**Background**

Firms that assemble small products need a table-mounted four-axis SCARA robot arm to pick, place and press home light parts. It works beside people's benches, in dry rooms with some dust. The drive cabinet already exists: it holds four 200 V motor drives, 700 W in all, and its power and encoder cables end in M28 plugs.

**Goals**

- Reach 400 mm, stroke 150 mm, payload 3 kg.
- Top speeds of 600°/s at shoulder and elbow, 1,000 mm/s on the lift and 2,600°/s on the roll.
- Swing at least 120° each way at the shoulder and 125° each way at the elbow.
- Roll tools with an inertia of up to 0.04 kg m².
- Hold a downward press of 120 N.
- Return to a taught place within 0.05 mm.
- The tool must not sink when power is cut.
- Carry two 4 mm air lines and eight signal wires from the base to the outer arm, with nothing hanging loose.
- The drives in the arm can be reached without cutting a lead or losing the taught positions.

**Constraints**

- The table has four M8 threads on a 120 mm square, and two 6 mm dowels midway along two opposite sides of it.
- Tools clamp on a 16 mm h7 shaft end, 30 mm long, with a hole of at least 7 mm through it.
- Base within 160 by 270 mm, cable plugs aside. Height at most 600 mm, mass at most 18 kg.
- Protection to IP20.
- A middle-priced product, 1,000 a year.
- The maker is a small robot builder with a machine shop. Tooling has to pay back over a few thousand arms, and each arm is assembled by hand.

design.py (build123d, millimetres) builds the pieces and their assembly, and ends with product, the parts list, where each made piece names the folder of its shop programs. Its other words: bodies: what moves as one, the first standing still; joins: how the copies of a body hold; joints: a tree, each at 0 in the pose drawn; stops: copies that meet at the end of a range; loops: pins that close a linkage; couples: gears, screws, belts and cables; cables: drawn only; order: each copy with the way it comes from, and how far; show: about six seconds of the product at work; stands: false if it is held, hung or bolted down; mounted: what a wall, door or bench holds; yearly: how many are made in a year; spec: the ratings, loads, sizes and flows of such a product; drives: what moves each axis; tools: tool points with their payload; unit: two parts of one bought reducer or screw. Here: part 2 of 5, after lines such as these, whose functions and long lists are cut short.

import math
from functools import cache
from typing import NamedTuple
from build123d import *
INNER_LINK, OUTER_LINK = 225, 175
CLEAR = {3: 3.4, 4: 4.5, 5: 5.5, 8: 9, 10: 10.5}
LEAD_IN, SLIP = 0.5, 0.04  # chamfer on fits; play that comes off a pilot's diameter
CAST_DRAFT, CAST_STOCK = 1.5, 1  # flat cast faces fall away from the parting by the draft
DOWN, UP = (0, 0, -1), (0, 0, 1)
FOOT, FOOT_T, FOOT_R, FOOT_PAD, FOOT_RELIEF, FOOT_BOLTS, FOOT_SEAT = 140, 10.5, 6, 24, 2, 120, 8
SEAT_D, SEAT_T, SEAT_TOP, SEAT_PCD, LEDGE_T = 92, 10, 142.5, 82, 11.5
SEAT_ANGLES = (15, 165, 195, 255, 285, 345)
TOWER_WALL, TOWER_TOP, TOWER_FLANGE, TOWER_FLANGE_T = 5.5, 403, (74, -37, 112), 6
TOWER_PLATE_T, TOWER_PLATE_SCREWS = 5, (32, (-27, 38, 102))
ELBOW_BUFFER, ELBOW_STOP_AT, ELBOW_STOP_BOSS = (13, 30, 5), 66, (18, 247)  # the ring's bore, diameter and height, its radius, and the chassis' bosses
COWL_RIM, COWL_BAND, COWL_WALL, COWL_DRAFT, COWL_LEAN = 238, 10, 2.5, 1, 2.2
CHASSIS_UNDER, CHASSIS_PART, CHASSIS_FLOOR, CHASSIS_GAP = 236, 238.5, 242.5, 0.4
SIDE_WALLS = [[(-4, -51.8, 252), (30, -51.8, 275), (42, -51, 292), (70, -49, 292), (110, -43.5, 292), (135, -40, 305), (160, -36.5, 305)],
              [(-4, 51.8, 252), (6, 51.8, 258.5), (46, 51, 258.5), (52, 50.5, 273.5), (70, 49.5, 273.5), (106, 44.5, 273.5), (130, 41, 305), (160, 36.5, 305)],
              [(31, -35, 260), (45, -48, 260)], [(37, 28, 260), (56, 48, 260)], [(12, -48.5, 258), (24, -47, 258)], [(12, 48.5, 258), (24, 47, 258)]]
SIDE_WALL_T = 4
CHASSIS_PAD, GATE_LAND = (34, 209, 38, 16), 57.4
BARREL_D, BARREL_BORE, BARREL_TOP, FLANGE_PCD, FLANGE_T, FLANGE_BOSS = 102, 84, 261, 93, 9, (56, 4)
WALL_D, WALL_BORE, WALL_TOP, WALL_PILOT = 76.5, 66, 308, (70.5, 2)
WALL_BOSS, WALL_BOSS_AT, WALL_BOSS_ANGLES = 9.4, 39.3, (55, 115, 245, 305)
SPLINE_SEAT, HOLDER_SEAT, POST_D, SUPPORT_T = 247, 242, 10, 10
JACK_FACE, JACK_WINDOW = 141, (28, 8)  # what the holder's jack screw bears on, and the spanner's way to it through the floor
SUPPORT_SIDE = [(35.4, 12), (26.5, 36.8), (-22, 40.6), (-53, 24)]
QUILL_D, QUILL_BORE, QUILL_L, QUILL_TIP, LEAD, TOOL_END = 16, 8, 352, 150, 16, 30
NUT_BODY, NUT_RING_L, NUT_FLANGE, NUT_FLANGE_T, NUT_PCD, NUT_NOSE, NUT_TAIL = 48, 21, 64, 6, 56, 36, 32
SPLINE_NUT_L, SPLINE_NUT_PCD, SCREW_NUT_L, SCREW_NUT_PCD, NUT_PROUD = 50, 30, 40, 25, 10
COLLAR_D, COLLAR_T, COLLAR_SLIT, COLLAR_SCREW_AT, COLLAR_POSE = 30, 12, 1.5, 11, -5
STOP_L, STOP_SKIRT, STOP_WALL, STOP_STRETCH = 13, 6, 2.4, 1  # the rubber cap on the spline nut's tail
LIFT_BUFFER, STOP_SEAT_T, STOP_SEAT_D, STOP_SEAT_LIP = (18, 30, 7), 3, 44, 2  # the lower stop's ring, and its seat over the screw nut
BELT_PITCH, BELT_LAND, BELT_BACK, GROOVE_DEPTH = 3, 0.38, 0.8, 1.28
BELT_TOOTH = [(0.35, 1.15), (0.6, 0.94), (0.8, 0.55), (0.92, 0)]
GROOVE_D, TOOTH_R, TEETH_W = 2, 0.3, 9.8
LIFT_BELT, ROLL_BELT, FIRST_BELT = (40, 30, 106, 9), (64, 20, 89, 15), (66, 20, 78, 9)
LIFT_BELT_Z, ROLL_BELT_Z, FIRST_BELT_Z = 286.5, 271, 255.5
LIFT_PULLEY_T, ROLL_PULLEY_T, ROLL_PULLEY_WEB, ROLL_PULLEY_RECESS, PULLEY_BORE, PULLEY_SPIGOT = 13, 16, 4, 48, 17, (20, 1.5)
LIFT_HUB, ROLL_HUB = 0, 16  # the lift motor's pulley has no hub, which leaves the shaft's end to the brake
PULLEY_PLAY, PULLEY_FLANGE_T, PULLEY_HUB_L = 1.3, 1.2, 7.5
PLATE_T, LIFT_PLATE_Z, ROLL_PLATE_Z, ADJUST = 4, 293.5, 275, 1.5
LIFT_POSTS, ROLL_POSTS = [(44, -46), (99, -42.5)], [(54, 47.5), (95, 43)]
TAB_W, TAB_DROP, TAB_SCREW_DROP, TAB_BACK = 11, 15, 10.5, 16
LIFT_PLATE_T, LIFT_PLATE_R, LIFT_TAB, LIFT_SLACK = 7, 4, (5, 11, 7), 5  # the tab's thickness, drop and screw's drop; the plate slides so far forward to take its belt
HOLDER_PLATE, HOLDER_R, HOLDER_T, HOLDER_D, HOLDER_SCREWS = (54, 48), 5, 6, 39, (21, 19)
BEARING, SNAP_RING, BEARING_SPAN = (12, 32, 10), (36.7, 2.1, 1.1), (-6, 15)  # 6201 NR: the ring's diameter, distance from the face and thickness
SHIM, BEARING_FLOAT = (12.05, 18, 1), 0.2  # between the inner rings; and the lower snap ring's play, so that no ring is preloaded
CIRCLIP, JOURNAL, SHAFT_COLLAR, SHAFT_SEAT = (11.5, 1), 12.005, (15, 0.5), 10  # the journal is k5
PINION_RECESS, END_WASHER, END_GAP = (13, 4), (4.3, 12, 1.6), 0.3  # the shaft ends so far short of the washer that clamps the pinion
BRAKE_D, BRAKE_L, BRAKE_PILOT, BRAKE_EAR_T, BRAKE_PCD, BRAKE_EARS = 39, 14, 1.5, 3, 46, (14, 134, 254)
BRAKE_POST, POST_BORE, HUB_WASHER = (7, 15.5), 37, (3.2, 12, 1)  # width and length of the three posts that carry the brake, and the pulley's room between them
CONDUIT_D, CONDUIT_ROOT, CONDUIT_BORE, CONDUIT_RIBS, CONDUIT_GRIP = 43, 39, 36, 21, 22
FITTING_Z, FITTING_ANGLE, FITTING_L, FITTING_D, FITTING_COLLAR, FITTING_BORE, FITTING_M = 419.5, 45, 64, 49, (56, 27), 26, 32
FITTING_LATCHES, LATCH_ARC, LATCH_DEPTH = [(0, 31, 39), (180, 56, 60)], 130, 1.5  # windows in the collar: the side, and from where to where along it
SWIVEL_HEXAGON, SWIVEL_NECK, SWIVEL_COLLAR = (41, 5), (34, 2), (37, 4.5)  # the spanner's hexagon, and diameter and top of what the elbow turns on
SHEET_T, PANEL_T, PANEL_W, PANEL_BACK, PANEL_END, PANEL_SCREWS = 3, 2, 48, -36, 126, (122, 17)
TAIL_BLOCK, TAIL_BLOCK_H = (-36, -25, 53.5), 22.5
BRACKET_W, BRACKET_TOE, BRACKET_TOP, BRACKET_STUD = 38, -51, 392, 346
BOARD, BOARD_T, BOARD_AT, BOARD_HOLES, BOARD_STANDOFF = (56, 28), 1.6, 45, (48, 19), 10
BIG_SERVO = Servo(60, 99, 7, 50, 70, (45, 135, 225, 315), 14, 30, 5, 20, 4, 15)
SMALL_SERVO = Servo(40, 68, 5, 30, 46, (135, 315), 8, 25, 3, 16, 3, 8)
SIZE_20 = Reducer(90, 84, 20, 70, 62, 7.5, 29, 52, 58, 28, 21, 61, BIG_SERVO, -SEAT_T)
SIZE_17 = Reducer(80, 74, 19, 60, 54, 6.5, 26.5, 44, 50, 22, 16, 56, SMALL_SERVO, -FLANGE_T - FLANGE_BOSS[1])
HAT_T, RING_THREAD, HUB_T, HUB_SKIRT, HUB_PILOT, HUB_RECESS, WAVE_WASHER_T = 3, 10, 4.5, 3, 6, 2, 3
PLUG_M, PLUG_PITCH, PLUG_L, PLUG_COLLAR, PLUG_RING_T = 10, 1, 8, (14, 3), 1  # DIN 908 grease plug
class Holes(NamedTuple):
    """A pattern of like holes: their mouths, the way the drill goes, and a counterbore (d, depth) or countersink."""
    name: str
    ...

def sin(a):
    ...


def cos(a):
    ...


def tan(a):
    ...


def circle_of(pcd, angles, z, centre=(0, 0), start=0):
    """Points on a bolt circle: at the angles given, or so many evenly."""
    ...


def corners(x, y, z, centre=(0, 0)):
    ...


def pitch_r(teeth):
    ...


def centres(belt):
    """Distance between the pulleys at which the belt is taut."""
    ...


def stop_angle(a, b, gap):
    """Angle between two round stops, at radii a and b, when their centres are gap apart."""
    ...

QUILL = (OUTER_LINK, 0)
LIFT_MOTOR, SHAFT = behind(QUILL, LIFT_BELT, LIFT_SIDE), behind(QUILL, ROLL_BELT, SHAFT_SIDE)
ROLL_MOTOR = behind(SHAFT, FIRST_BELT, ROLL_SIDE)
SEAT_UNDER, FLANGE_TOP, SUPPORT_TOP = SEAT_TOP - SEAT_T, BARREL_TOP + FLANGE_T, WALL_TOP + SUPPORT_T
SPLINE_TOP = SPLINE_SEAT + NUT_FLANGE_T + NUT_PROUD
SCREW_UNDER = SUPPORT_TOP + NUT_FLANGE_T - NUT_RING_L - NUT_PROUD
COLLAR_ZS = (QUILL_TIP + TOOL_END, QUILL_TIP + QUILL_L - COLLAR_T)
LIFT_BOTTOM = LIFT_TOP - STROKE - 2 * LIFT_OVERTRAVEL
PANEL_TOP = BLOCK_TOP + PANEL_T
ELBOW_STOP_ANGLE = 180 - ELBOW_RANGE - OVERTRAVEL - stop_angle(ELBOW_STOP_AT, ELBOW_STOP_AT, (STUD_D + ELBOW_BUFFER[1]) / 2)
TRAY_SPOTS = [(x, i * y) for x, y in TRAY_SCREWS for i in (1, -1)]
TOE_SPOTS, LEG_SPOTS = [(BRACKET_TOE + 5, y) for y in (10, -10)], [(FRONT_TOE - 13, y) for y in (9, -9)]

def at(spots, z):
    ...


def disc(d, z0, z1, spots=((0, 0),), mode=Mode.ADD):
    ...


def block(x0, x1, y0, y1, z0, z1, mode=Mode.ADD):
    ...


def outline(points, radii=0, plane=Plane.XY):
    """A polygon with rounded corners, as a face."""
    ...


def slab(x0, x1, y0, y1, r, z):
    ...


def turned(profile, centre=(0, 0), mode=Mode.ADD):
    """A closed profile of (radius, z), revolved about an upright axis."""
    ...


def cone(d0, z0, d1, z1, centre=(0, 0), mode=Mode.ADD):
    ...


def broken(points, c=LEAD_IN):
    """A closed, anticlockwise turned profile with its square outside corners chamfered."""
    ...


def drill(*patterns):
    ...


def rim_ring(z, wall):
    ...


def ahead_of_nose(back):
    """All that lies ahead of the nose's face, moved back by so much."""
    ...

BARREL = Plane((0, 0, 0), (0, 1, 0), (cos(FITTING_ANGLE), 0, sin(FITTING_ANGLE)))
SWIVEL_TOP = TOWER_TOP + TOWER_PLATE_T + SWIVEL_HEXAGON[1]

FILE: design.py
def make_conduit_elbow():
    r, (collar, start), foot = FITTING_D / 2, FITTING_COLLAR, SWIVEL_TOP - FITTING_Z
    side = [(0, 4), (r - 0.5, 4), (r + 0.3, 5), (r + 0.5, start), (collar / 2, start), (collar / 2, FITTING_L - 2), (collar / 2 - 2, FITTING_L), (0, FITTING_L)]
    with BuildPart() as elbow:
        with BuildSketch(Plane.XZ):
            with BuildLine():
                top = r * cos(FITTING_ANGLE + 15), r * sin(FITTING_ANGLE + 15)
                RadiusArc(top, (r, 0), r)
                Polyline((r, 0), (r, foot), (0, foot), (0, top[1]), top)
            make_face()
        revolve(axis=Axis.Z)
        add(BARREL * Solid.revolve(outline(side, 0, Plane.XZ), 360, Axis.Z))
        for turn, z0, z1 in FITTING_LATCHES:
            window = Solid.revolve(outline([(collar / 2 - LATCH_DEPTH, z0), (collar, z0), (collar, z1), (collar / 2 - LATCH_DEPTH, z1)], 0, Plane.XZ), LATCH_ARC, Axis.Z)
            add(BARREL * window.rotate(Axis.Z, turn - LATCH_ARC / 2), mode=Mode.SUBTRACT)
        block(-r * 2, r * 2, -r * 2, r * 2, foot - 20, foot, Mode.SUBTRACT)
        disc(FITTING_BORE + 4, foot, 0, mode=Mode.SUBTRACT)
        Sphere(FITTING_BORE / 2 + 4, arc_size1=-8, mode=Mode.SUBTRACT, align=None)
        grip = FITTING_L - CONDUIT_GRIP
        add(BARREL * Solid.revolve(outline([(0, 0), (FITTING_BORE / 2 + 2.5, 0), (CONDUIT_BORE / 2, grip), (CONDUIT_D / 2, grip), (CONDUIT_D / 2, FITTING_L), (0, FITTING_L)], 0, Plane.XZ), 360, Axis.Z), mode=Mode.SUBTRACT)
        disc(SWIVEL_NECK[0] + 0.1, foot, foot + SWIVEL_NECK[1], mode=Mode.SUBTRACT)
        disc(SWIVEL_COLLAR[0] + 0.1, foot + SWIVEL_NECK[1] - 0.05, foot + SWIVEL_COLLAR[1] + 0.05, mode=Mode.SUBTRACT)
    return elbow.part


def swivel(shoulder):
    """The fitting's fixed part, from the face that it is screwed to by its hexagon; the elbow turns on its collar."""
    with BuildPart() as base:
        turned([(0, -9), (FITTING_M / 2 - 1, -9), (FITTING_M / 2, -8), (FITTING_M / 2, 0), (0, 0)])
        hexagon(SWIVEL_HEXAGON[0], 0, shoulder - 0.05)
        disc(SWIVEL_NECK[0], 0, shoulder + SWIVEL_NECK[1])
        disc(SWIVEL_COLLAR[0], shoulder + SWIVEL_NECK[1], shoulder + SWIVEL_COLLAR[1])
        disc(FITTING_BORE, -9, shoulder + SWIVEL_COLLAR[1], mode=Mode.SUBTRACT)
    return base.part


def make_tower_swivel():
    return swivel(SWIVEL_TOP - TOWER_TOP - TOWER_PLATE_T)


def make_arm_swivel():
    return swivel(SWIVEL_TOP - PANEL_TOP)


# ---------------------------------------------------------------- Servo motors (shaft along +Z from the mounting face)
ENCODER_L, PLUG, PLUG_OFF = 18, (10, 11, 12), 6.5


def servo_plan(m, z, notched):
    half = m.size / 2
    with BuildSketch(Plane.XY.offset(z)) as plan:
        RectangleRounded(m.size, m.size, m.size / 12)
        if notched:
            with PolarLocations(m.pcd / 2 + half / 2 - 4.2, 4, 45):
                SlotOverall(half, 8.4, mode=Mode.SUBTRACT)
    return plan.sketch


def plug_at(m, encoder):
    """The middle of a motor's power or encoder plug."""
    return m.size / 2 + PLUG[0] / 2, -PLUG_OFF if encoder else PLUG_OFF, 8 - m.length + (0 if encoder else ENCODER_L + 2)


def plug(m, encoder):
    x, y, z = plug_at(m, encoder)
    with Locations((x - 0.5, y, z)):
        Box(PLUG[0] + 1, *PLUG[1:])
    block(x - 2, x + 2, y, y + math.copysign(PLUG[1] / 2 + 1, y), z - 4, z + 4)  # latch


def servo_case(m):
    back = ENCODER_L - m.length
    with BuildPart() as case:
        extrude(servo_plan(m, 0, False), amount=-m.flange_t)
        extrude(servo_plan(m, back, True), amount=-back - m.flange_t)
        turned(broken([(0, -1), (m.pilot / 2 - SLIP / 2, -1), (m.pilot / 2 - SLIP / 2, 2.5), (0, 2.5)]))
        plug(m, False)
        disc(m.size - 5, back + 6, -10, mode=Mode.SUBTRACT)
        disc(m.shaft + 0.06, back, 3, mode=Mode.SUBTRACT)
        disc(CLEAR[4], -m.flange_t, 0, circle_of(m.pcd, m.angles, 0), Mode.SUBTRACT)
    return case.part


def servo_stator(m):
    back, outer, inner = ENCODER_L - m.length, m.size / 2 - 2.5, m.size / 4 + 0.5
    with BuildPart() as stator:
        turned([(inner + 1, back + 7), (outer - 1.5, back + 7), (outer - 1.5, back + 12), (outer, back + 12), (outer, -16), (outer - 1.5, -16), (outer - 1.5, -11), (inner + 1, -11), (inner + 1, -16), (inner, -16), (inner, back + 12), (inner + 1, back + 12)])
    return stator.part


def servo_encoder(m):
    back = ENCODER_L - m.length
    with BuildPart() as cap:
        extrude(servo_plan(m, back, True), amount=-ENCODER_L)
        plug(m, True)
        disc(m.size - 8, back, 2 - m.length, mode=Mode.SUBTRACT)
        disc(m.size - 7, 5 - m.length, 6.5 - m.length)  # reader board
    return cap.part


def key_floor(m):
    return m.shaft / 2 - (3 if m.key > 3 else 1.8)


def servo_rotor(m):
    back = ENCODER_L - m.length
    with BuildPart() as rotor:
        turned(broken([(0, back - 8), (m.shaft / 2, back - 8), (m.shaft / 2, m.shaft_l), (0, m.shaft_l)]))
        disc(m.shaft + 4, back + 6.05, -10.05)
        disc(m.size / 2, back + 12, -16)  # magnets
        disc(m.size - 14, back - 8, back - 6.5)  # code disc
        block(key_floor(m), m.shaft, -m.key / 2, m.key / 2, m.shaft_l - 1 - m.key_l, m.shaft_l - 1, Mode.SUBTRACT)
        disc(m.tap, m.shaft_l - m.tap_l, m.shaft_l, mode=Mode.SUBTRACT)
    return rotor.part


def motor_key(m):
    with BuildPart() as key:
        block(key_floor(m), key_floor(m) + m.key, -m.key / 2, m.key / 2, m.shaft_l - 1 - m.key_l, m.shaft_l - 1)
    return key.part


def keyway(m, z0, z1):
    disc(m.shaft + 0.02, z0, z1, mode=Mode.SUBTRACT)
    block(0, key_floor(m) + m.key + 0.1, -m.key / 2, m.key / 2, z0, z1, Mode.SUBTRACT)


# ---------------------------------------------------------------- Strain wave reducers and their fittings
def washer_z(u):
    return u.servo_z + u.servo.shaft_l


def race(u, gap):
    """The crossed rollers' track, from the seat's side."""
    r, z = u.spline / 2 + 1 - gap, (HAT_T + u.outer_t) / 2
    return [(r, z - 2.5), (r + 2.5, z), (r, z + 2.5)]


def flexspline(u):
    r = u.cup / 2 - 0.2
    with BuildPart() as hat:
        turned([(u.hat / 2, 0.3), (u.hat / 2 + 0.3, 0), (u.outer / 2 - 0.3, 0), (u.outer / 2 - SLIP / 2, 0.3), (u.outer / 2 - SLIP / 2, HAT_T), (u.hat / 2, HAT_T), (u.hat / 2, 2.2), (r, 2.2), (r, u.length - 0.5), (r - 0.5, u.length - 0.5), (r - 0.5, 1.6), (u.hat / 2, 1.6)])
        disc(3.5, 0, HAT_T, circle_of(u.outer_pcd, 12, 0), Mode.SUBTRACT)
    return hat.part


def outer_ring(u):
    track = race(u, 0)[::-1]
    with BuildPart() as ring:
        turned([(track[0][0], HAT_T), (u.outer / 2 - SLIP / 2, HAT_T), (u.outer / 2 - SLIP / 2, u.outer_t), (track[0][0], u.outer_t), *track])
        disc(3.5, 0, u.outer_t, circle_of(u.outer_pcd, 12, 0), Mode.SUBTRACT)
    return ring.part


def inner_ring(u):
    track, top = race(u, 0.04), u.length - u.spline_t
    with BuildPart() as ring:
        turned([(u.cup / 2 + 0.7, HAT_T + 1), (track[0][0], HAT_T + 1), *track, (track[0][0], top), (u.cup / 2 + 0.7, top)])
        disc(3, top - RING_THREAD, top, circle_of(u.spline_pcd, 16, 0), Mode.SUBTRACT)
    return ring.part


def circular_spline(u):
    low = u.length - u.spline_t
    with BuildPart() as ring:
        turned(broken([(u.cup / 2, low), (u.spline / 2 - SLIP / 2, low), (u.spline / 2 - SLIP / 2, u.length), (u.cup / 2, u.length)], 0.3))
        disc(3.5, low, u.length, circle_of(u.spline_pcd, 16, 0), Mode.SUBTRACT)
    return ring.part


def wave_generator(u):
    z, hub, rim, low = washer_z(u), u.washer / 2 + 1, u.cup / 2 - 0.75, u.length - u.spline_t
    with BuildPart() as generator:
        turned([(0, z - 16), (hub, z - 16), (hub, z - 3), (rim - 4, z - 3), (rim - 4, low), (rim, low), (rim, u.length - 1), (hub, u.length - 1), (hub, z), (0, z)])
        keyway(u.servo, z - 16, z)
        disc(3, z - 9, z, circle_of(u.washer_pcd, 3, 0, start=60), Mode.SUBTRACT)
    return generator.part


def washer_profile(u):
    bore = CLEAR[u.servo.tap] / 2
    return broken([(bore, 0), (u.washer / 2, 0), (u.washer / 2, WAVE_WASHER_T), (bore, WAVE_WASHER_T)], 0.3)


def washer_holes(u):
    return Holes("screws", circle_of(u.washer_pcd, 3, WAVE_WASHER_T, start=60), DOWN, CLEAR[3], WAVE_WASHER_T)


def wave_washer(u):
    with BuildPart() as washer:
        turned(washer_profile(u))
        drill(washer_holes(u))
    return washer.part


def make_shoulder_washer():
    return wave_washer(SIZE_20)


def make_elbow_washer():
    return wave_washer(SIZE_17)


def seal_groove(bore, cord):
    """Middle diameter, width and depth of a face groove for an O-ring."""
    return bore + cord, cord + 0.5, cord * 0.76


def groove(bore, cord, way, z=0):
    d, width, depth = seal_groove(bore, cord)
    turned([(d / 2 - width / 2, z), (d / 2 + width / 2, z), (d / 2 + width / 2, z + way * depth), (d / 2 - width / 2, z + way * depth)], mode=Mode.SUBTRACT)


def motor_seal(u):
    """Bore of the O-ring under a joint motor's flange, inside its screws."""
    return u.servo.pilot + 3


def hub_profile(u):
    pilot = (u.cup - SLIP) / 2
    return broken([(0, HUB_RECESS), (u.cup / 2 - 3, HUB_RECESS), (u.cup / 2 - 3, 0), (u.spline / 2, 0), (u.spline / 2, -HUB_SKIRT), (u.outer / 2, -HUB_SKIRT),
                   (u.outer / 2, HUB_T), (pilot, HUB_T), (pilot, HUB_T + HUB_PILOT), (0, HUB_T + HUB_PILOT)])


def hub_holes(u):
    return Holes("arm screws", circle_of(u.spline_pcd, 16, 0), UP, CLEAR[3], HUB_T)


HUB_PORT = Holes("grease plug", [(0, 0, HUB_RECESS)], UP, PLUG_M, HUB_T + HUB_PILOT - HUB_RECESS, "tap", fine=PLUG_PITCH)


def output_hub(u):
    """Centres the arm on the circular spline, and closes the grease room; its port also lets a key reach the motor shaft's screw."""
    with BuildPart() as hub:
        turned(hub_profile(u))
        groove(u.cup + 2, 1, 1)
        drill(hub_holes(u), HUB_PORT)
    return hub.part


def make_grease_plug():
    with BuildPart() as plug_screw:
        turned(broken([(0, -PLUG_L), (PLUG_M / 2, -PLUG_L), (PLUG_M / 2, 0), (PLUG_COLLAR[0] / 2, 0), (PLUG_COLLAR[0] / 2, PLUG_COLLAR[1]), (0, PLUG_COLLAR[1])]))
        hexagon(5, PLUG_COLLAR[1] - 5, PLUG_COLLAR[1], Mode.SUBTRACT)
    return plug_screw.part


def make_shoulder_hub():
    return output_hub(SIZE_20)


def make_elbow_hub():
    return output_hub(SIZE_17)


# mates with a 60 mm servo flange: 50 mm pilot, 70 mm bolt circle
SEAT_PROFILE = broken([(BIG_SERVO.pilot / 2, -SEAT_T), ((SEAT_D - SLIP) / 2, -SEAT_T), ((SEAT_D - SLIP) / 2, 0), ((SIZE_20.hat - SLIP) / 2, 0), ((SIZE_20.hat - SLIP) / 2, 1.3), (BIG_SERVO.pilot / 2, 1.3)])
SEAT_HOLES = {
    "reducer": Holes("reducer screws", circle_of(SIZE_20.outer_pcd, 12, 0), DOWN, 3, SEAT_T, "tap"),
    "motor": Holes("motor screws", circle_of(BIG_SERVO.pcd, BIG_SERVO.angles, 0), DOWN, 4, SEAT_T, "tap"),
    "screws": Holes("seat screws", circle_of(SEAT_PCD, SEAT_ANGLES, 0), DOWN, CLEAR[4], SEAT_T, head=(7.5, 4.5)),
}


def make_shoulder_seat():
    with BuildPart() as seat:
        turned(SEAT_PROFILE)
        groove(SIZE_20.seal, 1.5, -1)
        groove(motor_seal(SIZE_20), 1.5, 1, SIZE_20.servo_z)
        drill(*SEAT_HOLES.values())
    return seat.part


# mates with a 40 mm servo flange: 30 mm pilot, 46 mm bolt circle
FLANGE_PROFILE = broken([(SMALL_SERVO.pilot / 2, SIZE_17.servo_z), (FLANGE_BOSS[0] / 2, SIZE_17.servo_z), (FLANGE_BOSS[0] / 2, -FLANGE_T), (BARREL_D / 2, -FLANGE_T), (BARREL_D / 2, 0),
                         ((BARREL_BORE - SLIP) / 2, 0), ((BARREL_BORE - SLIP) / 2, HAT_T), (SIZE_17.outer / 2, HAT_T), (SIZE_17.outer / 2, 0), (SMALL_SERVO.pilot / 2, 0)])
FLANGE_HOLES = {
    "reducer": Holes("reducer screws", circle_of(SIZE_17.outer_pcd, 12, 0), DOWN, 3, FLANGE_T, "tap"),
    "screws": Holes("flange screws", circle_of(FLANGE_PCD, 5, 0), DOWN, CLEAR[4], FLANGE_T),
    "bracket": Holes("bracket screws", at(TOE_SPOTS, -FLANGE_T), UP, 4, FLANGE_T, "tap"),
    "motor": Holes("motor screws", circle_of(SMALL_SERVO.pcd, SMALL_SERVO.angles, SIZE_17.servo_z), UP, 4, 8.5, "tap", True),
}


def make_elbow_flange():
    with BuildPart() as flange:
        turned(FLANGE_PROFILE)
        groove(SIZE_17.seal, 1.5, -1)
        groove(motor_seal(SIZE_17), 1.5, 1, SIZE_17.servo_z)
        drill(*FLANGE_HOLES.values())
    return flange.part


# ---------------------------------------------------------------- Chassis of the outer arm
WALL_SPOTS = circle_of(2 * WALL_BOSS_AT, WALL_BOSS_ANGLES, 0)
HOLDER_SPOTS = corners(*HOLDER_SCREWS, 0, SHAFT)
HOLDER_PAD = (SHAFT[0] - HOLDER_PLATE[0] / 2 - 2 * ADJUST, SHAFT[0] + HOLDER_PLATE[0] / 2 + 2 * ADJUST, SHAFT[1] - HOLDER_PLATE[1] / 2 - ADJUST, SHAFT[1] + HOLDER_PLATE[1] / 2 + ADJUST, 8)
HOLDER_SLOT, SLOT = (HOLDER_D + 1 + 2 * ADJUST, HOLDER_D + 1), (CLEAR[4] + 2 * ADJUST, CLEAR[4])
WASHER_SEAT, WASHER_SINK = (SLOT[0] + 5.5, SLOT[1] + 5.5), 0.8  # the holder's screws go in from below, under the nut cover
JACK_Z, JACK_AT = HOLDER_SEAT + HOLDER_T / 2, (JACK_FACE - JACK_WINDOW[1] / 2, SHAFT[1])
POSTS = [(p, LIFT_PLATE_Z) for p in LIFT_POSTS] + [(p, ROLL_PLATE_Z) for p in ROLL_POSTS]
CHASSIS_HOLES = {
    "flange": Holes("flange screws", circle_of(FLANGE_PCD, 5, BARREL_TOP), DOWN, 4, 8.5, "tap", True),
    "support": Holes("support screws", circle_of(2 * WALL_BOSS_AT, WALL_BOSS_ANGLES, WALL_TOP, QUILL), DOWN, 4, 11, "tap", True),
    "lift": Holes("lift plate screws", at(LIFT_POSTS, LIFT_PLATE_Z), DOWN, 4, 9.5, "tap", True),
    "roll": Holes("roll plate screws", at(ROLL_POSTS, ROLL_PLATE_Z), DOWN, 4, 9.5, "tap", True),
    "nut": Holes("spline nut screws", circle_of(NUT_PCD, 6, CHASSIS_UNDER, QUILL), UP, 4, SPLINE_SEAT - CHASSIS_UNDER, "tap"),
    "stops": Holes("elbow stops", circle_of(2 * ELBOW_STOP_AT, (ELBOW_STOP_ANGLE, -ELBOW_STOP_ANGLE), CHASSIS_UNDER), UP, 8, ELBOW_STOP_BOSS[1] - CHASSIS_UNDER, "tap"),
    "cover front": Holes("cover screws", [(OUTER_LINK + x, y, CHASSIS_UNDER) for x, y in TRAY_SPOTS[:2]], UP, 3, 6, "tap", True),
    "cover rear": Holes("cover screws", [(OUTER_LINK + x, y, CHASSIS_UNDER) for x, y in TRAY_SPOTS[2:]], UP, 3, CHASSIS_FLOOR - CHASSIS_UNDER, "tap"),
}


def post_r(top, z):
    return POST_D / 2 + (top + CAST_STOCK - z) * tan(CAST_DRAFT)


def side_wall(rows):
    """A wall with draft on both sides, whose top follows the rows' heights."""
    low, top = CHASSIS_FLOOR - 1, max(z for _, _, z in rows)
    widen = math.hypot(rows[-1][0] - rows[0][0], rows[-1][1] - rows[0][1]) / (rows[-1][0] - rows[0][0])
    plans = []
    for z in (low, top):
        grow = (top - z) * tan(CAST_DRAFT)
        line = [(rows[0][0] - grow, rows[0][1]), *(row[:2] for row in rows[1:-1]), (rows[-1][0] + grow, rows[-1][1])]
        half = (SIDE_WALL_T / 2 + grow) * widen
        plans.append(outline([(x, y - half) for x, y in line] + [(x, y + half) for x, y in line[::-1]], 0, Plane.XY.offset(z)).outer_wire())
    side = [(rows[0][0] - 9, low), (rows[-1][0] + 9, low), (rows[-1][0] + 5, rows[-1][2]), *((x, z) for x, _, z in rows[-2:0:-1]), (rows[0][0] + 1, rows[0][2])]
    return Solid.make_loft(plans, ruled=True) & Solid.extrude(outline(side, 0, Plane.XZ.offset(FOOT)), (0, 2 * FOOT, 0))


@cache
def chassis_form():
    """As cast: a floor with the elbow's barrel and the wall round the pulleys, and between them two deep side walls with four posts."""
    low, floor, slope = CHASSIS_UNDER - CAST_STOCK, CHASSIS_FLOOR, tan(CAST_DRAFT)
    edge = COWL_WALL + CHASSIS_GAP
    x0, x1, half, r = CHASSIS_PAD
    with BuildPart() as form:
        add(Solid.make_loft([rim_ring(CHASSIS_PART, edge), rim_ring(floor, edge + 0.2)]))
        add(ahead_of_nose(edge), mode=Mode.SUBTRACT)
        loft([slab(x0 + d, x1 - d, d - half, half - d, r - d, z) for d, z in ((0.2, low), (0, CHASSIS_PART))])
        top = BARREL_TOP + CAST_STOCK
        root = BARREL_D / 2 + (top - floor) * slope
        revolve(outline([(0, floor - 1), (root + 3, floor - 1), (root + 2.9, floor), (root, floor), (BARREL_D / 2, top), (0, top)], [0, 0, 0, 2.8, 0, 0], Plane.XZ), Axis.Z)
        top = WALL_TOP + CAST_STOCK
        rise = (top - floor) * slope
        wall = outline([(WALL_BORE / 2 - 0.1, floor - 1), (WALL_D / 2 + rise, floor - 1), (WALL_D / 2, top), (WALL_BORE / 2 + rise, top)], 0, Plane.XZ.shift_origin((OUTER_LINK, 0, 0)))
        add(Solid.revolve(wall.rotate(Axis((*QUILL, 0), UP), -WALL_BOSS_ANGLES[1]), 2 * WALL_BOSS_ANGLES[1], Axis((*QUILL, 0), UP)))
        for x, y, _ in WALL_SPOTS:
            cone(WALL_BOSS + 2 * rise, floor - 1, WALL_BOSS, top, (OUTER_LINK + x, y))
        cone(WALL_BORE + 3.9, floor - 1, WALL_BORE + 3.5, SPLINE_SEAT + CAST_STOCK, QUILL)
        for rows in SIDE_WALLS:
            add(side_wall(rows))
        for spot in CHASSIS_HOLES["stops"].spots:
            cone(ELBOW_STOP_BOSS[0] + 0.6, floor - 1, ELBOW_STOP_BOSS[0], ELBOW_STOP_BOSS[1], spot[:2])
        for spot, top in POSTS:
            cone(2 * post_r(top, floor - 1), floor - 1, POST_D, top + CAST_STOCK, spot)
        x0, x1, y0, y1, r = HOLDER_PAD
        loft([slab(x0 + d, x1 - d, y0 + d, y1 - d, r - d, z) for d, z in ((0, floor - 1), (0.15, HOLDER_SEAT + CAST_STOCK))])
        for centre, d in (((0, 0), BARREL_BORE - 3.5), (QUILL, NUT_BODY - 3)):
            turned([(0, low), (d / 2 + 0.2, low), (d / 2, CHASSIS_PART), (d / 2 + 25 * slope, CHASSIS_PART + 25), (0, CHASSIS_PART + 25)], centre, Mode.SUBTRACT)
    return form.part


def make_chassis():
    x0, x1, y0, y1, r = HOLDER_PAD
    with BuildPart() as chassis:
        add(chassis_form())
        block(-FOOT, 2 * FOOT, -FOOT, GATE_LAND, CHASSIS_UNDER, WALL_TOP, Mode.INTERSECT)
        disc(BARREL_D + 2, BARREL_TOP, WALL_TOP, mode=Mode.SUBTRACT)
        for spot, top in POSTS:
            disc(POST_D + 2, top, top + 5, [spot], Mode.SUBTRACT)
        extrude(slab(x0 - 0.2, x1 + 0.2, y0 - 0.2, y1 + 0.2, r + 0.2, HOLDER_SEAT), amount=2, mode=Mode.SUBTRACT)
        with BuildSketch(Plane.XY.offset(CHASSIS_UNDER)):
            with Locations(SHAFT):
                SlotOverall(*HOLDER_SLOT)
            with Locations(*HOLDER_SPOTS):
                SlotOverall(*SLOT)
            with Locations(JACK_AT):
                SlotOverall(*JACK_WINDOW, 90)
        extrude(amount=SPLINE_SEAT + 2 * CAST_STOCK - CHASSIS_UNDER, mode=Mode.SUBTRACT)
        with BuildSketch(Plane.XY.offset(CHASSIS_UNDER)):
            with Locations(*HOLDER_SPOTS):
                SlotOverall(*WASHER_SEAT)
        extrude(amount=WASHER_SINK, mode=Mode.SUBTRACT)
        for centre, d, z in (((0, 0), BARREL_BORE, BARREL_TOP), (QUILL, NUT_BODY, SPLINE_SEAT)):
            turned([(0, CHASSIS_UNDER), (d / 2, CHASSIS_UNDER), (d / 2, z - LEAD_IN), (d / 2 + LEAD_IN, z), (0, z)], centre, Mode.SUBTRACT)
        disc(NUT_FLANGE + 1, SPLINE_SEAT, WALL_TOP, [QUILL], Mode.SUBTRACT)
        disc(WALL_PILOT[0], WALL_TOP - WALL_PILOT[1] - LEAD_IN, WALL_TOP, [QUILL], Mode.SUBTRACT)
        drill(*CHASSIS_HOLES.values())
    return chassis.part


# mates with the screw nut: 48 mm body, six M4 on 56 mm
SUPPORT_HOLES = {
    "screws": Holes("wall screws", at(WALL_SPOTS, 0), UP, CLEAR[4], SUPPORT_T),
    "nut": Holes("nut screws", circle_of(NUT_PCD, 6, -WALL_PILOT[1], start=30), UP, 4, SUPPORT_T + WALL_PILOT[1], "tap"),
    "bracket": Holes("bracket screws", [(x - OUTER_LINK, y, 0) for x, y in LEG_SPOTS], UP, 4, SUPPORT_T, "tap"),
}


def support_plan():
    radii = [30, 6, 7, 6]
    return outline(SUPPORT_SIDE + [(x, -y) for x, y in SUPPORT_SIDE[::-1]], radii + radii[::-1])


def make_nut_support():
    pilot, deep = (WALL_PILOT[0] - SLIP) / 2, WALL_PILOT[1]
    with BuildPart() as support:
        extrude(support_plan(), amount=SUPPORT_T)
        turned([(0, -deep), (pilot - 0.3, -deep), (pilot, 0.3 - deep), (pilot, 0), (0, 0)])
        disc(NUT_BODY, -deep, SUPPORT_T, mode=Mode.SUBTRACT)
        cone(NUT_BODY, SUPPORT_T - 0.3, NUT_BODY + 0.6, SUPPORT_T, mode=Mode.SUBTRACT)
        drill(*SUPPORT_HOLES.values())
    return support.part


# ---------------------------------------------------------------- Quill, nuts and collars
SPLINE_GROOVE = (QUILL_D / 2 + 0.4, 1)


@cache
def make_quill():
    r, start = QUILL_D / 2, TOOL_END + COLLAR_T + 4
    turn = Solid.sweep(Face(Wire.make_circle(1.25, Plane((r + 0.6, 0, 0), z_dir=(0, 1, 0)))), Edge.make_helix(LEAD, LEAD, r + 0.6), is_frenet=True)
    with BuildPart() as quill:
        # tool end: 16 mm h7 with a flat
        turned(broken([(QUILL_BORE / 2, 0), (r, 0), (r, QUILL_L), (QUILL_BORE / 2, QUILL_L)]))
        for k in range(int((QUILL_L - start - COLLAR_T / 2) / LEAD + 0.3)):
            add(Pos(0, 0, start + k * LEAD) * turn, mode=Mode.SUBTRACT)
        disc(2 * SPLINE_GROOVE[1], 0, QUILL_L, circle_of(2 * SPLINE_GROOVE[0], 2, 0, start=100), Mode.SUBTRACT)
        block(-r, r, -r - 1, 1 - r, 10, 20, Mode.SUBTRACT)
    return quill.part


def nut_tracks(gap):
    r = NUT_NOSE / 2 + 0.04 - gap
    return [p for z in (NUT_FLANGE_T - NUT_RING_L + 5, NUT_FLANGE_T - 5) for p in ((r, z - 2), (r + 2, z), (r, z + 2))]


def make_nut_housing():
    """The outer ring of a nut's own angular contact bearings"""
    low, bore = NUT_FLANGE_T - NUT_RING_L, NUT_NOSE / 2 + 0.04
    with BuildPart() as ring:
        turned([(bore, low), (NUT_BODY / 2 - 0.5, low), ((NUT_BODY - SLIP) / 2, low + 0.5), ((NUT_BODY - SLIP) / 2, 0), (NUT_FLANGE / 2, 0), (NUT_FLANGE / 2, NUT_FLANGE_T), (bore, NUT_FLANGE_T), *nut_tracks(0)[::-1]])
        disc(CLEAR[4], 0, NUT_FLANGE_T, circle_of(NUT_PCD, 6, 0), Mode.SUBTRACT)
    return ring.part

def nut_core(face, way, length, pcd):
    """The turning part of a nut, with its pulley's face at that height, looking that way."""
    ring = (NUT_FLANGE_T - NUT_RING_L, NUT_FLANGE_T)
    low, high = sorted((face, ring[way < 0]))
    turned([(0, low), (NUT_NOSE / 2, low), *nut_tracks(0.04), (NUT_NOSE / 2, high), (0, high)])
    disc(NUT_TAIL, face, face - way * length)
    disc(QUILL_D + 0.06, face, face - way * length, mode=Mode.SUBTRACT)
    disc(PULLEY_SPIGOT[0], face, face - way * 2, mode=Mode.SUBTRACT)
    cone(PULLEY_SPIGOT[0], face - way * 0.3, PULLEY_SPIGOT[0] + 0.6, face, mode=Mode.SUBTRACT)
    disc(4, face, face - way * 9, circle_of(pcd, 6, 0), Mode.SUBTRACT)


def make_spline_nut():
    face = SPLINE_TOP - SPLINE_SEAT
    with BuildPart() as nut:
        nut_core(face, 1, SPLINE_NUT_L, SPLINE_NUT_PCD)
        disc(2 * SPLINE_GROOVE[1] - 0.06, face - 5, face - SPLINE_NUT_L + 5, circle_of(2 * SPLINE_GROOVE[0], 2, 0, start=100))  # rows of balls
    return nut.part


def make_screw_nut():
    with BuildPart() as nut:
        nut_core(SCREW_UNDER - SUPPORT_TOP, -1, SCREW_NUT_L, SCREW_NUT_PCD)
    return nut.part


def make_stop_cap():
    """The buffer that the lower collar meets; it turns with the quill. Z runs away from the nut's tail, over which the skirt is stretched."""
    bore, grip, pad = PULLEY_BORE / 2 + 0.5, (NUT_TAIL - STOP_STRETCH) / 2, COLLAR_D / 2
    side = [(bore, 0), (grip, 0), (grip, 1 - STOP_SKIRT), (grip + 1, -STOP_SKIRT), (grip + STOP_WALL, -STOP_SKIRT), (grip + STOP_WALL, STOP_WALL), (pad, STOP_WALL), (pad - 0.2, STOP_L), (bore + 0.2, STOP_L)]
    with BuildPart() as cap:
        revolve(outline(side, [0.5, 0.5, 0, 0, 0, 1, 1, 1, 1], Plane.XZ), Axis.Z)
    return cap.part


# The upper collar's buffer stands on the screw nut's housing, not on the nut, which would screw itself tight against the collar. Z from the housing's flange.
STOP_SEAT_Z = SUPPORT_TOP + NUT_FLANGE_T
STOP_FLOOR = COLLAR_ZS[1] + LIFT_BOTTOM - LIFT_BUFFER[2] - STOP_SEAT_Z
STOP_SEAT_PROFILE = broken([(NUT_NOSE / 2 + 1, 0), (NUT_FLANGE / 2, 0), (NUT_FLANGE / 2, STOP_SEAT_T), (STOP_SEAT_D / 2, STOP_SEAT_T), (STOP_SEAT_D / 2, STOP_FLOOR + STOP_SEAT_LIP),
                            (LIFT_BUFFER[1] / 2, STOP_FLOOR + STOP_SEAT_LIP), (LIFT_BUFFER[1] / 2, STOP_FLOOR), (LIFT_BUFFER[0] / 2, STOP_FLOOR), (LIFT_BUFFER[0] / 2, STOP_FLOOR - STOP_SEAT_T),
                            (NUT_NOSE / 2 + 1, STOP_FLOOR - STOP_SEAT_T)], 0.3)
STOP_SEAT_HOLES = Holes("nut screws", at(SUPPORT_HOLES["nut"].spots, 0), UP, CLEAR[4], STOP_SEAT_T)


def make_stop_seat():
    with BuildPart() as seat:
        turned(STOP_SEAT_PROFILE)
        drill(STOP_SEAT_HOLES)
    return seat.part


COLLAR_PROFILE = broken([(QUILL_D / 2, 0), (COLLAR_D / 2, 0), (COLLAR_D / 2, COLLAR_T), (QUILL_D / 2, COLLAR_T)])
COLLAR_SEAT = 4.5
COLLAR_HOLES = {
    "head": Holes("screw head", [(COLLAR_SCREW_AT, COLLAR_D / 2, COLLAR_T / 2)], (0, -1, 0), CLEAR[3], COLLAR_D / 2, head=(6, COLLAR_D / 2 - COLLAR_SEAT)),
    "thread": Holes("clamp thread", [(COLLAR_SCREW_AT, 0, COLLAR_T / 2)], (0, -1, 0), 3, 12.5, "tap"),
}


def make_collar():
    with BuildPart() as collar:
        turned(COLLAR_PROFILE)
        block(0, COLLAR_D, -COLLAR_SLIT / 2, COLLAR_SLIT / 2, 0, COLLAR_T, Mode.SUBTRACT)
        block(COLLAR_SCREW_AT, COLLAR_D, COLLAR_SEAT, COLLAR_D, COLLAR_T / 2 - 3, COLLAR_T / 2 + 3, Mode.SUBTRACT)
        drill(*COLLAR_HOLES.values())
    return collar.part


# ---------------------------------------------------------------- Belts and pulleys
def tip_r(teeth):
    return round(pitch_r(teeth) - BELT_LAND, 2)


def belt_lean(belt):
    return math.asin((pitch_r(belt[0]) - pitch_r(belt[1])) / centres(belt))


def on_belt(belt, s, h):
    """The point s along the belt, clockwise from where it leaves the driven pulley, and h outside the pitch line."""
    r1, r2, c, a = pitch_r(belt[0]), pitch_r(belt[1]), centres(belt), belt_lean(belt)
    run, wrap, s = c * math.cos(a), r2 * (math.pi - 2 * a), s % (belt[2] * BELT_PITCH)
    if s < run:
        return (r1 + h) * math.sin(a) + s * math.cos(a), (r1 + h) * math.cos(a) - s * math.sin(a)
    if s < run + wrap:
        t = math.pi / 2 - a - (s - run) / r2
        return c + (r2 + h) * math.cos(t), (r2 + h) * math.sin(t)
    if s < 2 * run + wrap:
        s -= run + wrap
        return c + (r2 + h) * math.sin(a) - s * math.cos(a), -(r2 + h) * math.cos(a) - s * math.sin(a)
    t = a - math.pi / 2 - (s - 2 * run - wrap) / r1
    return (r1 + h) * math.cos(t), (r1 + h) * math.sin(t)


def heading(a, b):
    return math.degrees(math.atan2(b[1] - a[1], b[0] - a[0]))


def mesh(belt, driven, driver, turn):
    """For a driven pulley that stands at turn: where the belt's first tooth lies, and how the driver stands."""
    start = heading(driven, driver) + 90 - math.degrees(belt_lean(belt))
    first = math.radians(start - turn) * pitch_r(belt[0]) % BELT_PITCH
    return first, start - math.degrees((first - centres(belt) * math.cos(belt_lean(belt))) / pitch_r(belt[1]))


ROLL_FIRST, SHAFT_TURN = mesh(ROLL_BELT, QUILL, SHAFT, 0)
FIRST_FIRST, ROLL_MOTOR_TURN = mesh(FIRST_BELT, SHAFT, ROLL_MOTOR, SHAFT_TURN)
LIFT_FIRST, LIFT_MESH = mesh(LIFT_BELT, QUILL, LIFT_MOTOR, 0)
LIFT_MOTOR_TURN = LIFT_MESH - 4 * 360 / LIFT_BELT[1]  # the pulley's set screw looks out between the brake's posts


def toothed_belt(belt, first):
    half = [(u, -BELT_LAND - depth) for u, depth in BELT_TOOTH]
    inside = [on_belt(belt, first + k * BELT_PITCH + u, h) for k in range(belt[2]) for u, h in [(-u, h) for u, h in half[::-1]] + half]
    c, r1, r2 = centres(belt), pitch_r(belt[0]) + BELT_BACK, pitch_r(belt[1]) + BELT_BACK
    a, b = on_belt(belt, 0, BELT_BACK), on_belt(belt, c * math.cos(belt_lean(belt)), BELT_BACK)
    with BuildPart() as band:
        with BuildLine() as back:
            Line(a, b)
            ThreePointArc(b, (c + r2, 0), (b[0], -b[1]))
            Line((b[0], -b[1]), (a[0], -a[1]))
            ThreePointArc((a[0], -a[1]), (-r1, 0), a)
        extrude(Face(back.wire(), [Wire.make_polygon(inside)]), amount=belt[3] / 2, both=True)
    return band.part


def make_lift_belt():
    return toothed_belt(LIFT_BELT, LIFT_FIRST)


def make_roll_belt():
    return toothed_belt(ROLL_BELT, ROLL_FIRST)


def make_first_belt():
    return toothed_belt(FIRST_BELT, FIRST_FIRST)


def groove_r(teeth):
    """Where the round bottoms of a pulley's grooves have their centres."""
    return tip_r(teeth) - GROOVE_DEPTH + GROOVE_D / 2


def tooth_angle(teeth):
    """From the middle of a groove to where the rounding of its edge meets the tooth's land."""
    return stop_angle(groove_r(teeth), tip_r(teeth) - TOOTH_R, GROOVE_D / 2 + TOOTH_R)


def belt_grooves(teeth, z, width=TEETH_W):
    """Round grooves, one of them on +X, with edges rounded so that they don't cut the belt."""
    middle, way = Vector(groove_r(teeth), 0), Vector(cos(tooth_angle(teeth)), sin(tooth_angle(teeth)))
    centre = way * (tip_r(teeth) - TOOTH_R)
    inward = (middle - centre).normalized()
    left = [centre + inward * TOOTH_R, centre + (inward + way).normalized() * TOOTH_R, centre + way * TOOTH_R, centre + way * GROOVE_D]
    right = [Vector(p.X, -p.Y) for p in left]
    groove_face = Face(Wire([Edge.make_three_point_arc(left[0], middle - Vector(GROOVE_D / 2, 0), right[0]), Edge.make_three_point_arc(*right[:3]),
                             *Wire.make_polygon([*right[2:], *left[:1:-1]], close=False).edges(), Edge.make_three_point_arc(*left[2::-1])]))
    extrude([Rot(0, 0, 360 * k / teeth) * Pos(0, 0, z - width / 2) * groove_face for k in range(teeth)], amount=width, dir=UP, mode=Mode.SUBTRACT)


def toothed_rim(teeth, z0, z, z1):
    """A rim from z0 to z1, with its teeth about z; beside them it lies under the grooves, to clear the cutter."""
    tip, below, above = tip_r(teeth), round(tip_r(teeth) - 1.5, 1), round(tip_r(teeth) - 2.5, 1)
    return [(below, z0), (below, z - TEETH_W / 2), (tip, z - TEETH_W / 2), (tip, z + TEETH_W / 2), (above, z + TEETH_W / 2), (above, z1)]


def nut_pulley_profile(*rim):
    """Z runs away from the nut's face."""
    bore, spigot = PULLEY_BORE / 2, (PULLEY_SPIGOT[0] - SLIP) / 2
    return broken([(bore, -PULLEY_SPIGOT[1]), (spigot, -PULLEY_SPIGOT[1]), (spigot, 0), *rim, (bore, rim[-1][1])], 0.3)


ROLL_PULLEY_PROFILE = nut_pulley_profile((tip_r(ROLL_BELT[0]), 0), (tip_r(ROLL_BELT[0]), ROLL_PULLEY_T), (ROLL_PULLEY_RECESS / 2, ROLL_PULLEY_T), (ROLL_PULLEY_RECESS / 2, ROLL_PULLEY_WEB))
LIFT_PULLEY_PROFILE = nut_pulley_profile(*toothed_rim(LIFT_BELT[0], 0, LIFT_PULLEY_T / 2, LIFT_PULLEY_T))
ROLL_PULLEY_HOLES = Holes("nut screws", circle_of(SPLINE_NUT_PCD, 6, ROLL_PULLEY_WEB), DOWN, CLEAR[4], ROLL_PULLEY_WEB)
LIFT_PULLEY_HOLES = Holes("nut screws", circle_of(SCREW_NUT_PCD, 6, LIFT_PULLEY_T), DOWN, 4.3, LIFT_PULLEY_T)


def make_roll_pulley():
    with BuildPart() as pulley:
        turned(ROLL_PULLEY_PROFILE)
        drill(ROLL_PULLEY_HOLES)
        belt_grooves(ROLL_BELT[0], ROLL_PULLEY_T / 2, ROLL_PULLEY_T)
    return pulley.part


def make_lift_pulley():
    with BuildPart() as pulley:
        turned(LIFT_PULLEY_PROFILE)
        drill(LIFT_PULLEY_HOLES)
        belt_grooves(LIFT_BELT[0], LIFT_PULLEY_T / 2)
    return pulley.part


def flange_z(belt):
    """From the middle of a flanged pulley to its ends."""
    return (belt[3] + PULLEY_PLAY) / 2 + PULLEY_FLANGE_T


def flanged_pulley(belt):
    """The blank of a belt's driver, a stock pulley; Z from the middle of its teeth."""
    teeth, side = belt[1], flange_z(belt)
    with BuildPart() as pulley:
        with BuildSketch():
            Circle(tip_r(teeth))
            with PolarLocations(tip_r(teeth) + 1 - GROOVE_DEPTH / 2, teeth):
                RectangleRounded(GROOVE_DEPTH + 2, 2, 0.88, mode=Mode.SUBTRACT)
        extrude(amount=side - PULLEY_FLANGE_T, both=True)
        for way in (1, -1):
            disc(round(2 * tip_r(teeth) + 4), way * (side - PULLEY_FLANGE_T), way * side)
    return pulley.part


def motor_pulley(belt, hub):
    """Its hub, if it has one, faces the motor."""
    side = flange_z(belt)
    with BuildPart() as pulley:
        add(flanged_pulley(belt))
        if hub:
            disc(hub, -side, -side - PULLEY_HUB_L)
        keyway(SMALL_SERVO, -side - PULLEY_HUB_L, side)
        with Locations(Plane((0, 0, set_screw_z(hub)), z_dir=(0, 1, 0))):
            Cylinder(2, 2 * tip_r(belt[1]), align=(Align.CENTER, Align.CENTER, Align.MIN), mode=Mode.SUBTRACT)
    return pulley.part


def set_screw_z(hub):
    return -flange_z(FIRST_BELT) - PULLEY_HUB_L / 2 if hub else 0


def make_lift_motor_pulley():
    return motor_pulley(LIFT_BELT, LIFT_HUB)


def make_roll_motor_pulley():
    return motor_pulley(FIRST_BELT, ROLL_HUB)


# The reduction shaft and what it carries have Z from the holder's seat.
SHAFT_CLIP, SHAFT_SHOULDER = BEARING_SPAN
HOLDER_SPAN = SHAFT_CLIP + sum(SNAP_RING[1:]) + BEARING_FLOAT, SHAFT_SHOULDER - sum(SNAP_RING[1:])
PINION_MID, WHEEL_MID = ROLL_BELT_Z - HOLDER_SEAT, FIRST_BELT_Z - HOLDER_SEAT
WHEEL_Z, PINION_Z = SHAFT_SHOULDER + SHAFT_COLLAR[1], PINION_MID - flange_z(ROLL_BELT)
PINION_FLOOR = PINION_MID + flange_z(ROLL_BELT) - PINION_RECESS[1]
SHAFT_END, SHAFT_TOP = SHAFT_CLIP - 2, PINION_FLOOR - END_GAP
SHAFT_TAP = Holes("end screw", [(0, 0, SHAFT_TOP)], DOWN, 4, 9.5, "tap", True)
SHAFT_KEY, SHAFT_KEY_FLOOR = (3, 16), SHAFT_SEAT / 2 - 1.8  # one key for pulley and pinion
SHAFT_KEY_MID, KEYWAY_TOP = WHEEL_Z + 0.3 + SHAFT_KEY[1] / 2, SHAFT_KEY_FLOOR + SHAFT_KEY[0] + 0.2
SHAFT_PROFILE = broken([(0, SHAFT_END), (JOURNAL / 2, SHAFT_END), (JOURNAL / 2, SHAFT_SHOULDER), (SHAFT_COLLAR[0] / 2, SHAFT_SHOULDER), (SHAFT_COLLAR[0] / 2, WHEEL_Z),
                        (SHAFT_SEAT / 2, WHEEL_Z), (SHAFT_SEAT / 2, SHAFT_TOP), (0, SHAFT_TOP)], 0.3)
WHEEL_LOW, WHEEL_HIGH = HOLDER_T + 1.5, PINION_Z - 0.75
WHEEL_BORE, PINION_BORE = SHAFT_SEAT - 0.03, SHAFT_SEAT + 0.01  # the pulley is pressed on; the pinion is H7, and the end screw clamps both to the collar
WHEEL_PROFILE = broken([(WHEEL_BORE / 2, WHEEL_Z), (HOLDER_D / 2 + 4, WHEEL_Z), (HOLDER_D / 2 + 4, WHEEL_LOW), *toothed_rim(FIRST_BELT[0], WHEEL_LOW, WHEEL_MID, WHEEL_HIGH),
                        (10, WHEEL_HIGH), (10, PINION_Z), (WHEEL_BORE / 2, PINION_Z)], 0.3)


def shaft_key_plan():
    with BuildSketch(Plane((SHAFT_KEY_FLOOR, 0, SHAFT_KEY_MID), (0, 0, 1), (1, 0, 0))) as plan:
        SlotOverall(SHAFT_KEY[1], SHAFT_KEY[0])
    return plan.sketch


def make_reduction_shaft():
    with BuildPart() as shaft:
        turned(SHAFT_PROFILE)
        low = SHAFT_CLIP - CIRCLIP[1] - 0.1
        turned([(CIRCLIP[0] / 2, low), (BEARING[0], low), (BEARING[0], SHAFT_CLIP), (CIRCLIP[0] / 2, SHAFT_CLIP)], mode=Mode.SUBTRACT)
        extrude(shaft_key_plan(), amount=SHAFT_KEY[0], mode=Mode.SUBTRACT)
        drill(SHAFT_TAP)
    return shaft.part


def make_shaft_key():
    with BuildPart() as key:
        extrude(shaft_key_plan(), amount=SHAFT_KEY[0])
    return key.part


def make_reduction_pulley():
    with BuildPart() as pulley:
        turned(WHEEL_PROFILE)
        block(0, KEYWAY_TOP, -SHAFT_KEY[0] / 2, SHAFT_KEY[0] / 2, 0, SHAFT_TOP, Mode.SUBTRACT)
        belt_grooves(FIRST_BELT[0], WHEEL_MID)
    return pulley.part


def make_roll_pinion():
    side = flange_z(ROLL_BELT)
    with BuildPart() as pinion:
        add(flanged_pulley(ROLL_BELT))
        disc(PINION_BORE, -side, side, mode=Mode.SUBTRACT)
        disc(PINION_RECESS[0], side - PINION_RECESS[1], side, mode=Mode.SUBTRACT)
        block(0, KEYWAY_TOP, -SHAFT_KEY[0] / 2, SHAFT_KEY[0] / 2, -side, side, Mode.SUBTRACT)
    return pinion.part


def holder_plan():
    return slab(-HOLDER_PLATE[0] / 2, HOLDER_PLATE[0] / 2, -HOLDER_PLATE[1] / 2, HOLDER_PLATE[1] / 2, HOLDER_R, 0)


HOLDER_BORE = BEARING[1] - 0.01  # M7
HOLDER_HOLES = {
    "clamp": Holes("clamp screws", corners(*HOLDER_SCREWS, HOLDER_T), DOWN, 4, HOLDER_T, "tap"),
    "jack": Holes("jack screw", [(HOLDER_PLATE[0] / 2, 0, JACK_Z - HOLDER_SEAT)], (-1, 0, 0), 3, 7.5, "tap", True),
}


def make_shaft_holder():
    (low, high), r = HOLDER_SPAN, HOLDER_BORE / 2
    with BuildPart() as holder:
        extrude(holder_plan(), amount=HOLDER_T)
        disc(HOLDER_D, low, high)
        turned([(0, low), (r + 0.3, low), (r, low + 0.3), (r, high - 0.3), (r + 0.3, high), (0, high)], mode=Mode.SUBTRACT)
        drill(*HOLDER_HOLES.values())
    return holder.part


def ball_track(gap):
    r, z = 9.2 + gap, BEARING[2] / 2
    return [(r, 0), (r, z - 2.5), (r + 2.5, z), (r, z + 2.5), (r, BEARING[2])]


def make_bearing_outer():
    """With its snap ring; Z from the face on that side."""
    r, (ring, back, t) = BEARING[1] / 2, SNAP_RING
    with BuildPart() as outer:
        turned([(r, 0), (r, back), (ring / 2, back), (ring / 2, back + t), (r, back + t), (r, BEARING[2] - 0.3), (r - 0.3, BEARING[2]), *ball_track(0.04)[::-1]])
    return outer.part


def make_bearing_inner():
    with BuildPart() as inner:
        turned([(BEARING[0] / 2, 0.3), (BEARING[0] / 2 + 0.3, 0), *ball_track(0), (BEARING[0] / 2, BEARING[2])])
    return inner.part


def make_circlip():
    with BuildPart() as clip:
        disc(15.5, -CIRCLIP[1], 0)
        disc(CIRCLIP[0], -CIRCLIP[1], 0, mode=Mode.SUBTRACT)
        block(0, BEARING[0], -0.9, 0.9, -CIRCLIP[1], 0, Mode.SUBTRACT)
    return clip.part


# The brake has Z from the ends of the lift plate's three posts, in which its pilot is centred. One post stands inside the belt's loop.
BRAKE_SPOTS = circle_of(BRAKE_PCD, BRAKE_EARS, 0)
HUB_END = LIFT_PLATE_T + BRAKE_POST[1] - SMALL_SERVO.shaft_l
HUB_TOP = LIFT_BELT_Z - flange_z(LIFT_BELT) - LIFT_PLATE_Z + BRAKE_POST[1]


def ear_plan():
    with BuildSketch() as plan:
        for angle in BRAKE_EARS:
            with Locations(*circle_of(BRAKE_PCD - BRAKE_POST[0], [angle], 0)):
                SlotCenterToCenter(BRAKE_POST[0], BRAKE_POST[0], angle)
    return plan.sketch


def make_brake():
    end = BRAKE_PILOT - BRAKE_L
    with BuildPart() as brake:
        turned(broken([(8, end), (BRAKE_D / 2, end), (BRAKE_D / 2, 0), ((BRAKE_D - SLIP) / 2, 0), ((BRAKE_D - SLIP) / 2, BRAKE_PILOT), (8, BRAKE_PILOT)], 0.3))
        extrude(ear_plan(), amount=-BRAKE_EAR_T)
        disc(BRAKE_D - 5, HUB_END - 0.2, 0.2, mode=Mode.SUBTRACT)
        disc(CLEAR[3], -BRAKE_EAR_T, 0, BRAKE_SPOTS, Mode.SUBTRACT)
    return brake.part


def make_brake_disc():
    """With its hub, on which it floats; the hub lies between the pulley and a washer on the shaft's end."""
    with BuildPart() as rotor:
        disc(14, HUB_END, HUB_TOP)
        disc(BRAKE_D - 6, HUB_END, 0)
        keyway(SMALL_SERVO, HUB_END, HUB_TOP)
    return rotor.part


def plate_posts(motor, posts):
    return [(x - motor[0], y - motor[1]) for x, y in posts]


def motor_holes(t):
    return Holes("motor screws", circle_of(SMALL_SERVO.pcd, [-a for a in SMALL_SERVO.angles], t), DOWN, 4, t, "tap")


# mates with a 40 mm servo flange: 30 mm pilot, 46 mm bolt circle; the brake's seat is bored with that pilot
LIFT_REAR, LIFT_FRONT = plate_posts(LIFT_MOTOR, LIFT_POSTS)
LIFT_TAB_X = LIFT_REAR[0] - TAB_BACK - LIFT_TAB[0]
LIFT_SLOT, LIFT_SLOT_SPOTS = (CLEAR[4] + ADJUST + LIFT_SLACK, CLEAR[4]), [(x + (ADJUST - LIFT_SLACK) / 2, y) for x, y in (LIFT_REAR, LIFT_FRONT)]
LIFT_PLATE_HOLES = {
    "motor": motor_holes(LIFT_PLATE_T),
    "brake": Holes("brake screws", at(BRAKE_SPOTS, -BRAKE_POST[1]), UP, 3, 8.5, "tap", True),
    "tension": Holes("tension screw", [(LIFT_TAB_X, LIFT_REAR[1], -LIFT_TAB[2])], (1, 0, 0), 3, LIFT_TAB[0], "tap"),
}


def lift_plate_plan():
    (xr, yr), (xf, yf), body, rail = LIFT_REAR, LIFT_FRONT, SMALL_SERVO.size / 2 + 1, TAB_W / 2
    points = [(LIFT_TAB_X, yr - rail), (xr + 8, yr - rail), (xf + 7, yf - 5), (xf + 7, yf + 8), (body + 2, body), (-body, body), (LIFT_TAB_X, yr + rail + 4)]
    return outline(points, [1, LIFT_PLATE_R, *[LIFT_PLATE_R] * 4, 1])


def lift_tab_plan():
    return slab(LIFT_TAB_X, LIFT_TAB_X + LIFT_TAB[0], LIFT_REAR[1] - TAB_W / 2, LIFT_REAR[1] + TAB_W / 2, 1, 0)


def make_lift_plate():
    end = -BRAKE_POST[1]
    with BuildPart() as plate:
        extrude(lift_plate_plan(), amount=LIFT_PLATE_T)
        extrude(lift_tab_plan(), amount=-LIFT_TAB[1])
        extrude(ear_plan(), amount=end)
        disc(POST_BORE, end, 0, mode=Mode.SUBTRACT)
        turned([(0, end), (BRAKE_D / 2 + 0.3, end), (BRAKE_D / 2, end + 0.3), (BRAKE_D / 2, end + BRAKE_PILOT + LEAD_IN), (0, end + BRAKE_PILOT + LEAD_IN)], mode=Mode.SUBTRACT)
        r = SMALL_SERVO.pilot / 2
        turned([(0, 0), (r, 0), (r, LIFT_PLATE_T - 0.3), (r + 0.3, LIFT_PLATE_T), (0, LIFT_PLATE_T)], mode=Mode.SUBTRACT)
        with BuildSketch():
            with Locations(*LIFT_SLOT_SPOTS):
                SlotOverall(*LIFT_SLOT)
        extrude(amount=LIFT_PLATE_T, mode=Mode.SUBTRACT)
        drill(*LIFT_PLATE_HOLES.values())
    return plate.part


# ---------------------------------------------------------------- Bent sheet
def bent(path, t, y0, y1):
    """A strip t thick along a middle line of (x, z), with an inside radius of t at each bend."""
    ends = [Vector(*p) for p in path]
    ways = [(b - a).normalized() for a, b in zip(ends, ends[1:])]
    pairs = list(zip([ways[0], *ways], [*ways, ways[-1]]))
    sides = [[tuple(p + Vector(-u.Y - v.Y, u.X + v.X) * (i * t / 2 / (1 + u.dot(v))))[:2] for p, (u, v) in zip(ends, pairs)] for i in (-1, 1)]
    radii = [[0 if abs(u.cross(v).Z) < 1e-6 else t if i * u.cross(v).Z > 0 else 2 * t for u, v in pairs] for i in (-1, 1)]
    extrude(outline(sides[0] + sides[1][::-1], radii[0] + radii[1][::-1], Plane.XZ.offset(-y0)), amount=y1 - y0, dir=(0, 1, 0))


ROLL_REAR, ROLL_FRONT = plate_posts(ROLL_MOTOR, ROLL_POSTS)
ROLL_TAB_X = ROLL_REAR[0] - TAB_BACK - PLATE_T / 2
ROLL_PLATE_PATH = [(ROLL_TAB_X, -TAB_DROP), (ROLL_TAB_X, PLATE_T / 2), (ROLL_TAB_X + 2 * PLATE_T, PLATE_T / 2)]
ROLL_PLATE_HOLES = [motor_holes(PLATE_T), Holes("tension screw", [(ROLL_TAB_X - PLATE_T / 2, ROLL_REAR[1], -TAB_SCREW_DROP)], (1, 0, 0), 3, PLATE_T, "tap")]


def roll_plate_plan():
    """The plate's flat part, with the pilot hole and two slots along the belt"""
    (xr, yr), (xf, yf) = ROLL_REAR, ROLL_FRONT
    root, rail, body = xr - TAB_BACK + PLATE_T, TAB_W / 2, SMALL_SERVO.size / 2 + 1
    points = [(root, yr - rail), (-body, yr - rail), (-body, -body), (body, -body), (body, yf - rail), (xf + 8, yf - rail), (xf + 8, yf + rail), (xr + 8, yr + rail), (root, yr + rail)]
    with BuildSketch() as plan:
        add(outline(points, [0, 1.5, 3, 3, 1.5, 3, 3, 0, 0]))
        Circle(SMALL_SERVO.pilot / 2 + 0.1, mode=Mode.SUBTRACT)
        with Locations(ROLL_REAR, ROLL_FRONT):
            SlotOverall(*SLOT, mode=Mode.SUBTRACT)
    return plan.sketch


def make_roll_plate():
    with BuildPart() as plate:
        extrude(roll_plate_plan(), amount=PLATE_T, dir=UP)
        bent(ROLL_PLATE_PATH, PLATE_T, ROLL_REAR[1] - TAB_W / 2, ROLL_REAR[1] + TAB_W / 2)
        drill(*ROLL_PLATE_HOLES)
    return plate.part


BOARD_SPOTS, CELL_SCREWS, SOCKET_SCREWS = corners(BOARD_HOLES[0] / 2, BOARD_HOLES[1] / 2, 0), (15, -15), (6, -6)
BRACKET_X = TAIL_BLOCK[0] - SHEET_T / 2
BRACKET_PATH = [(BRACKET_TOE, FLANGE_TOP + SHEET_T / 2), (BRACKET_X, FLANGE_TOP + SHEET_T / 2), (BRACKET_X, BRACKET_TOP)]
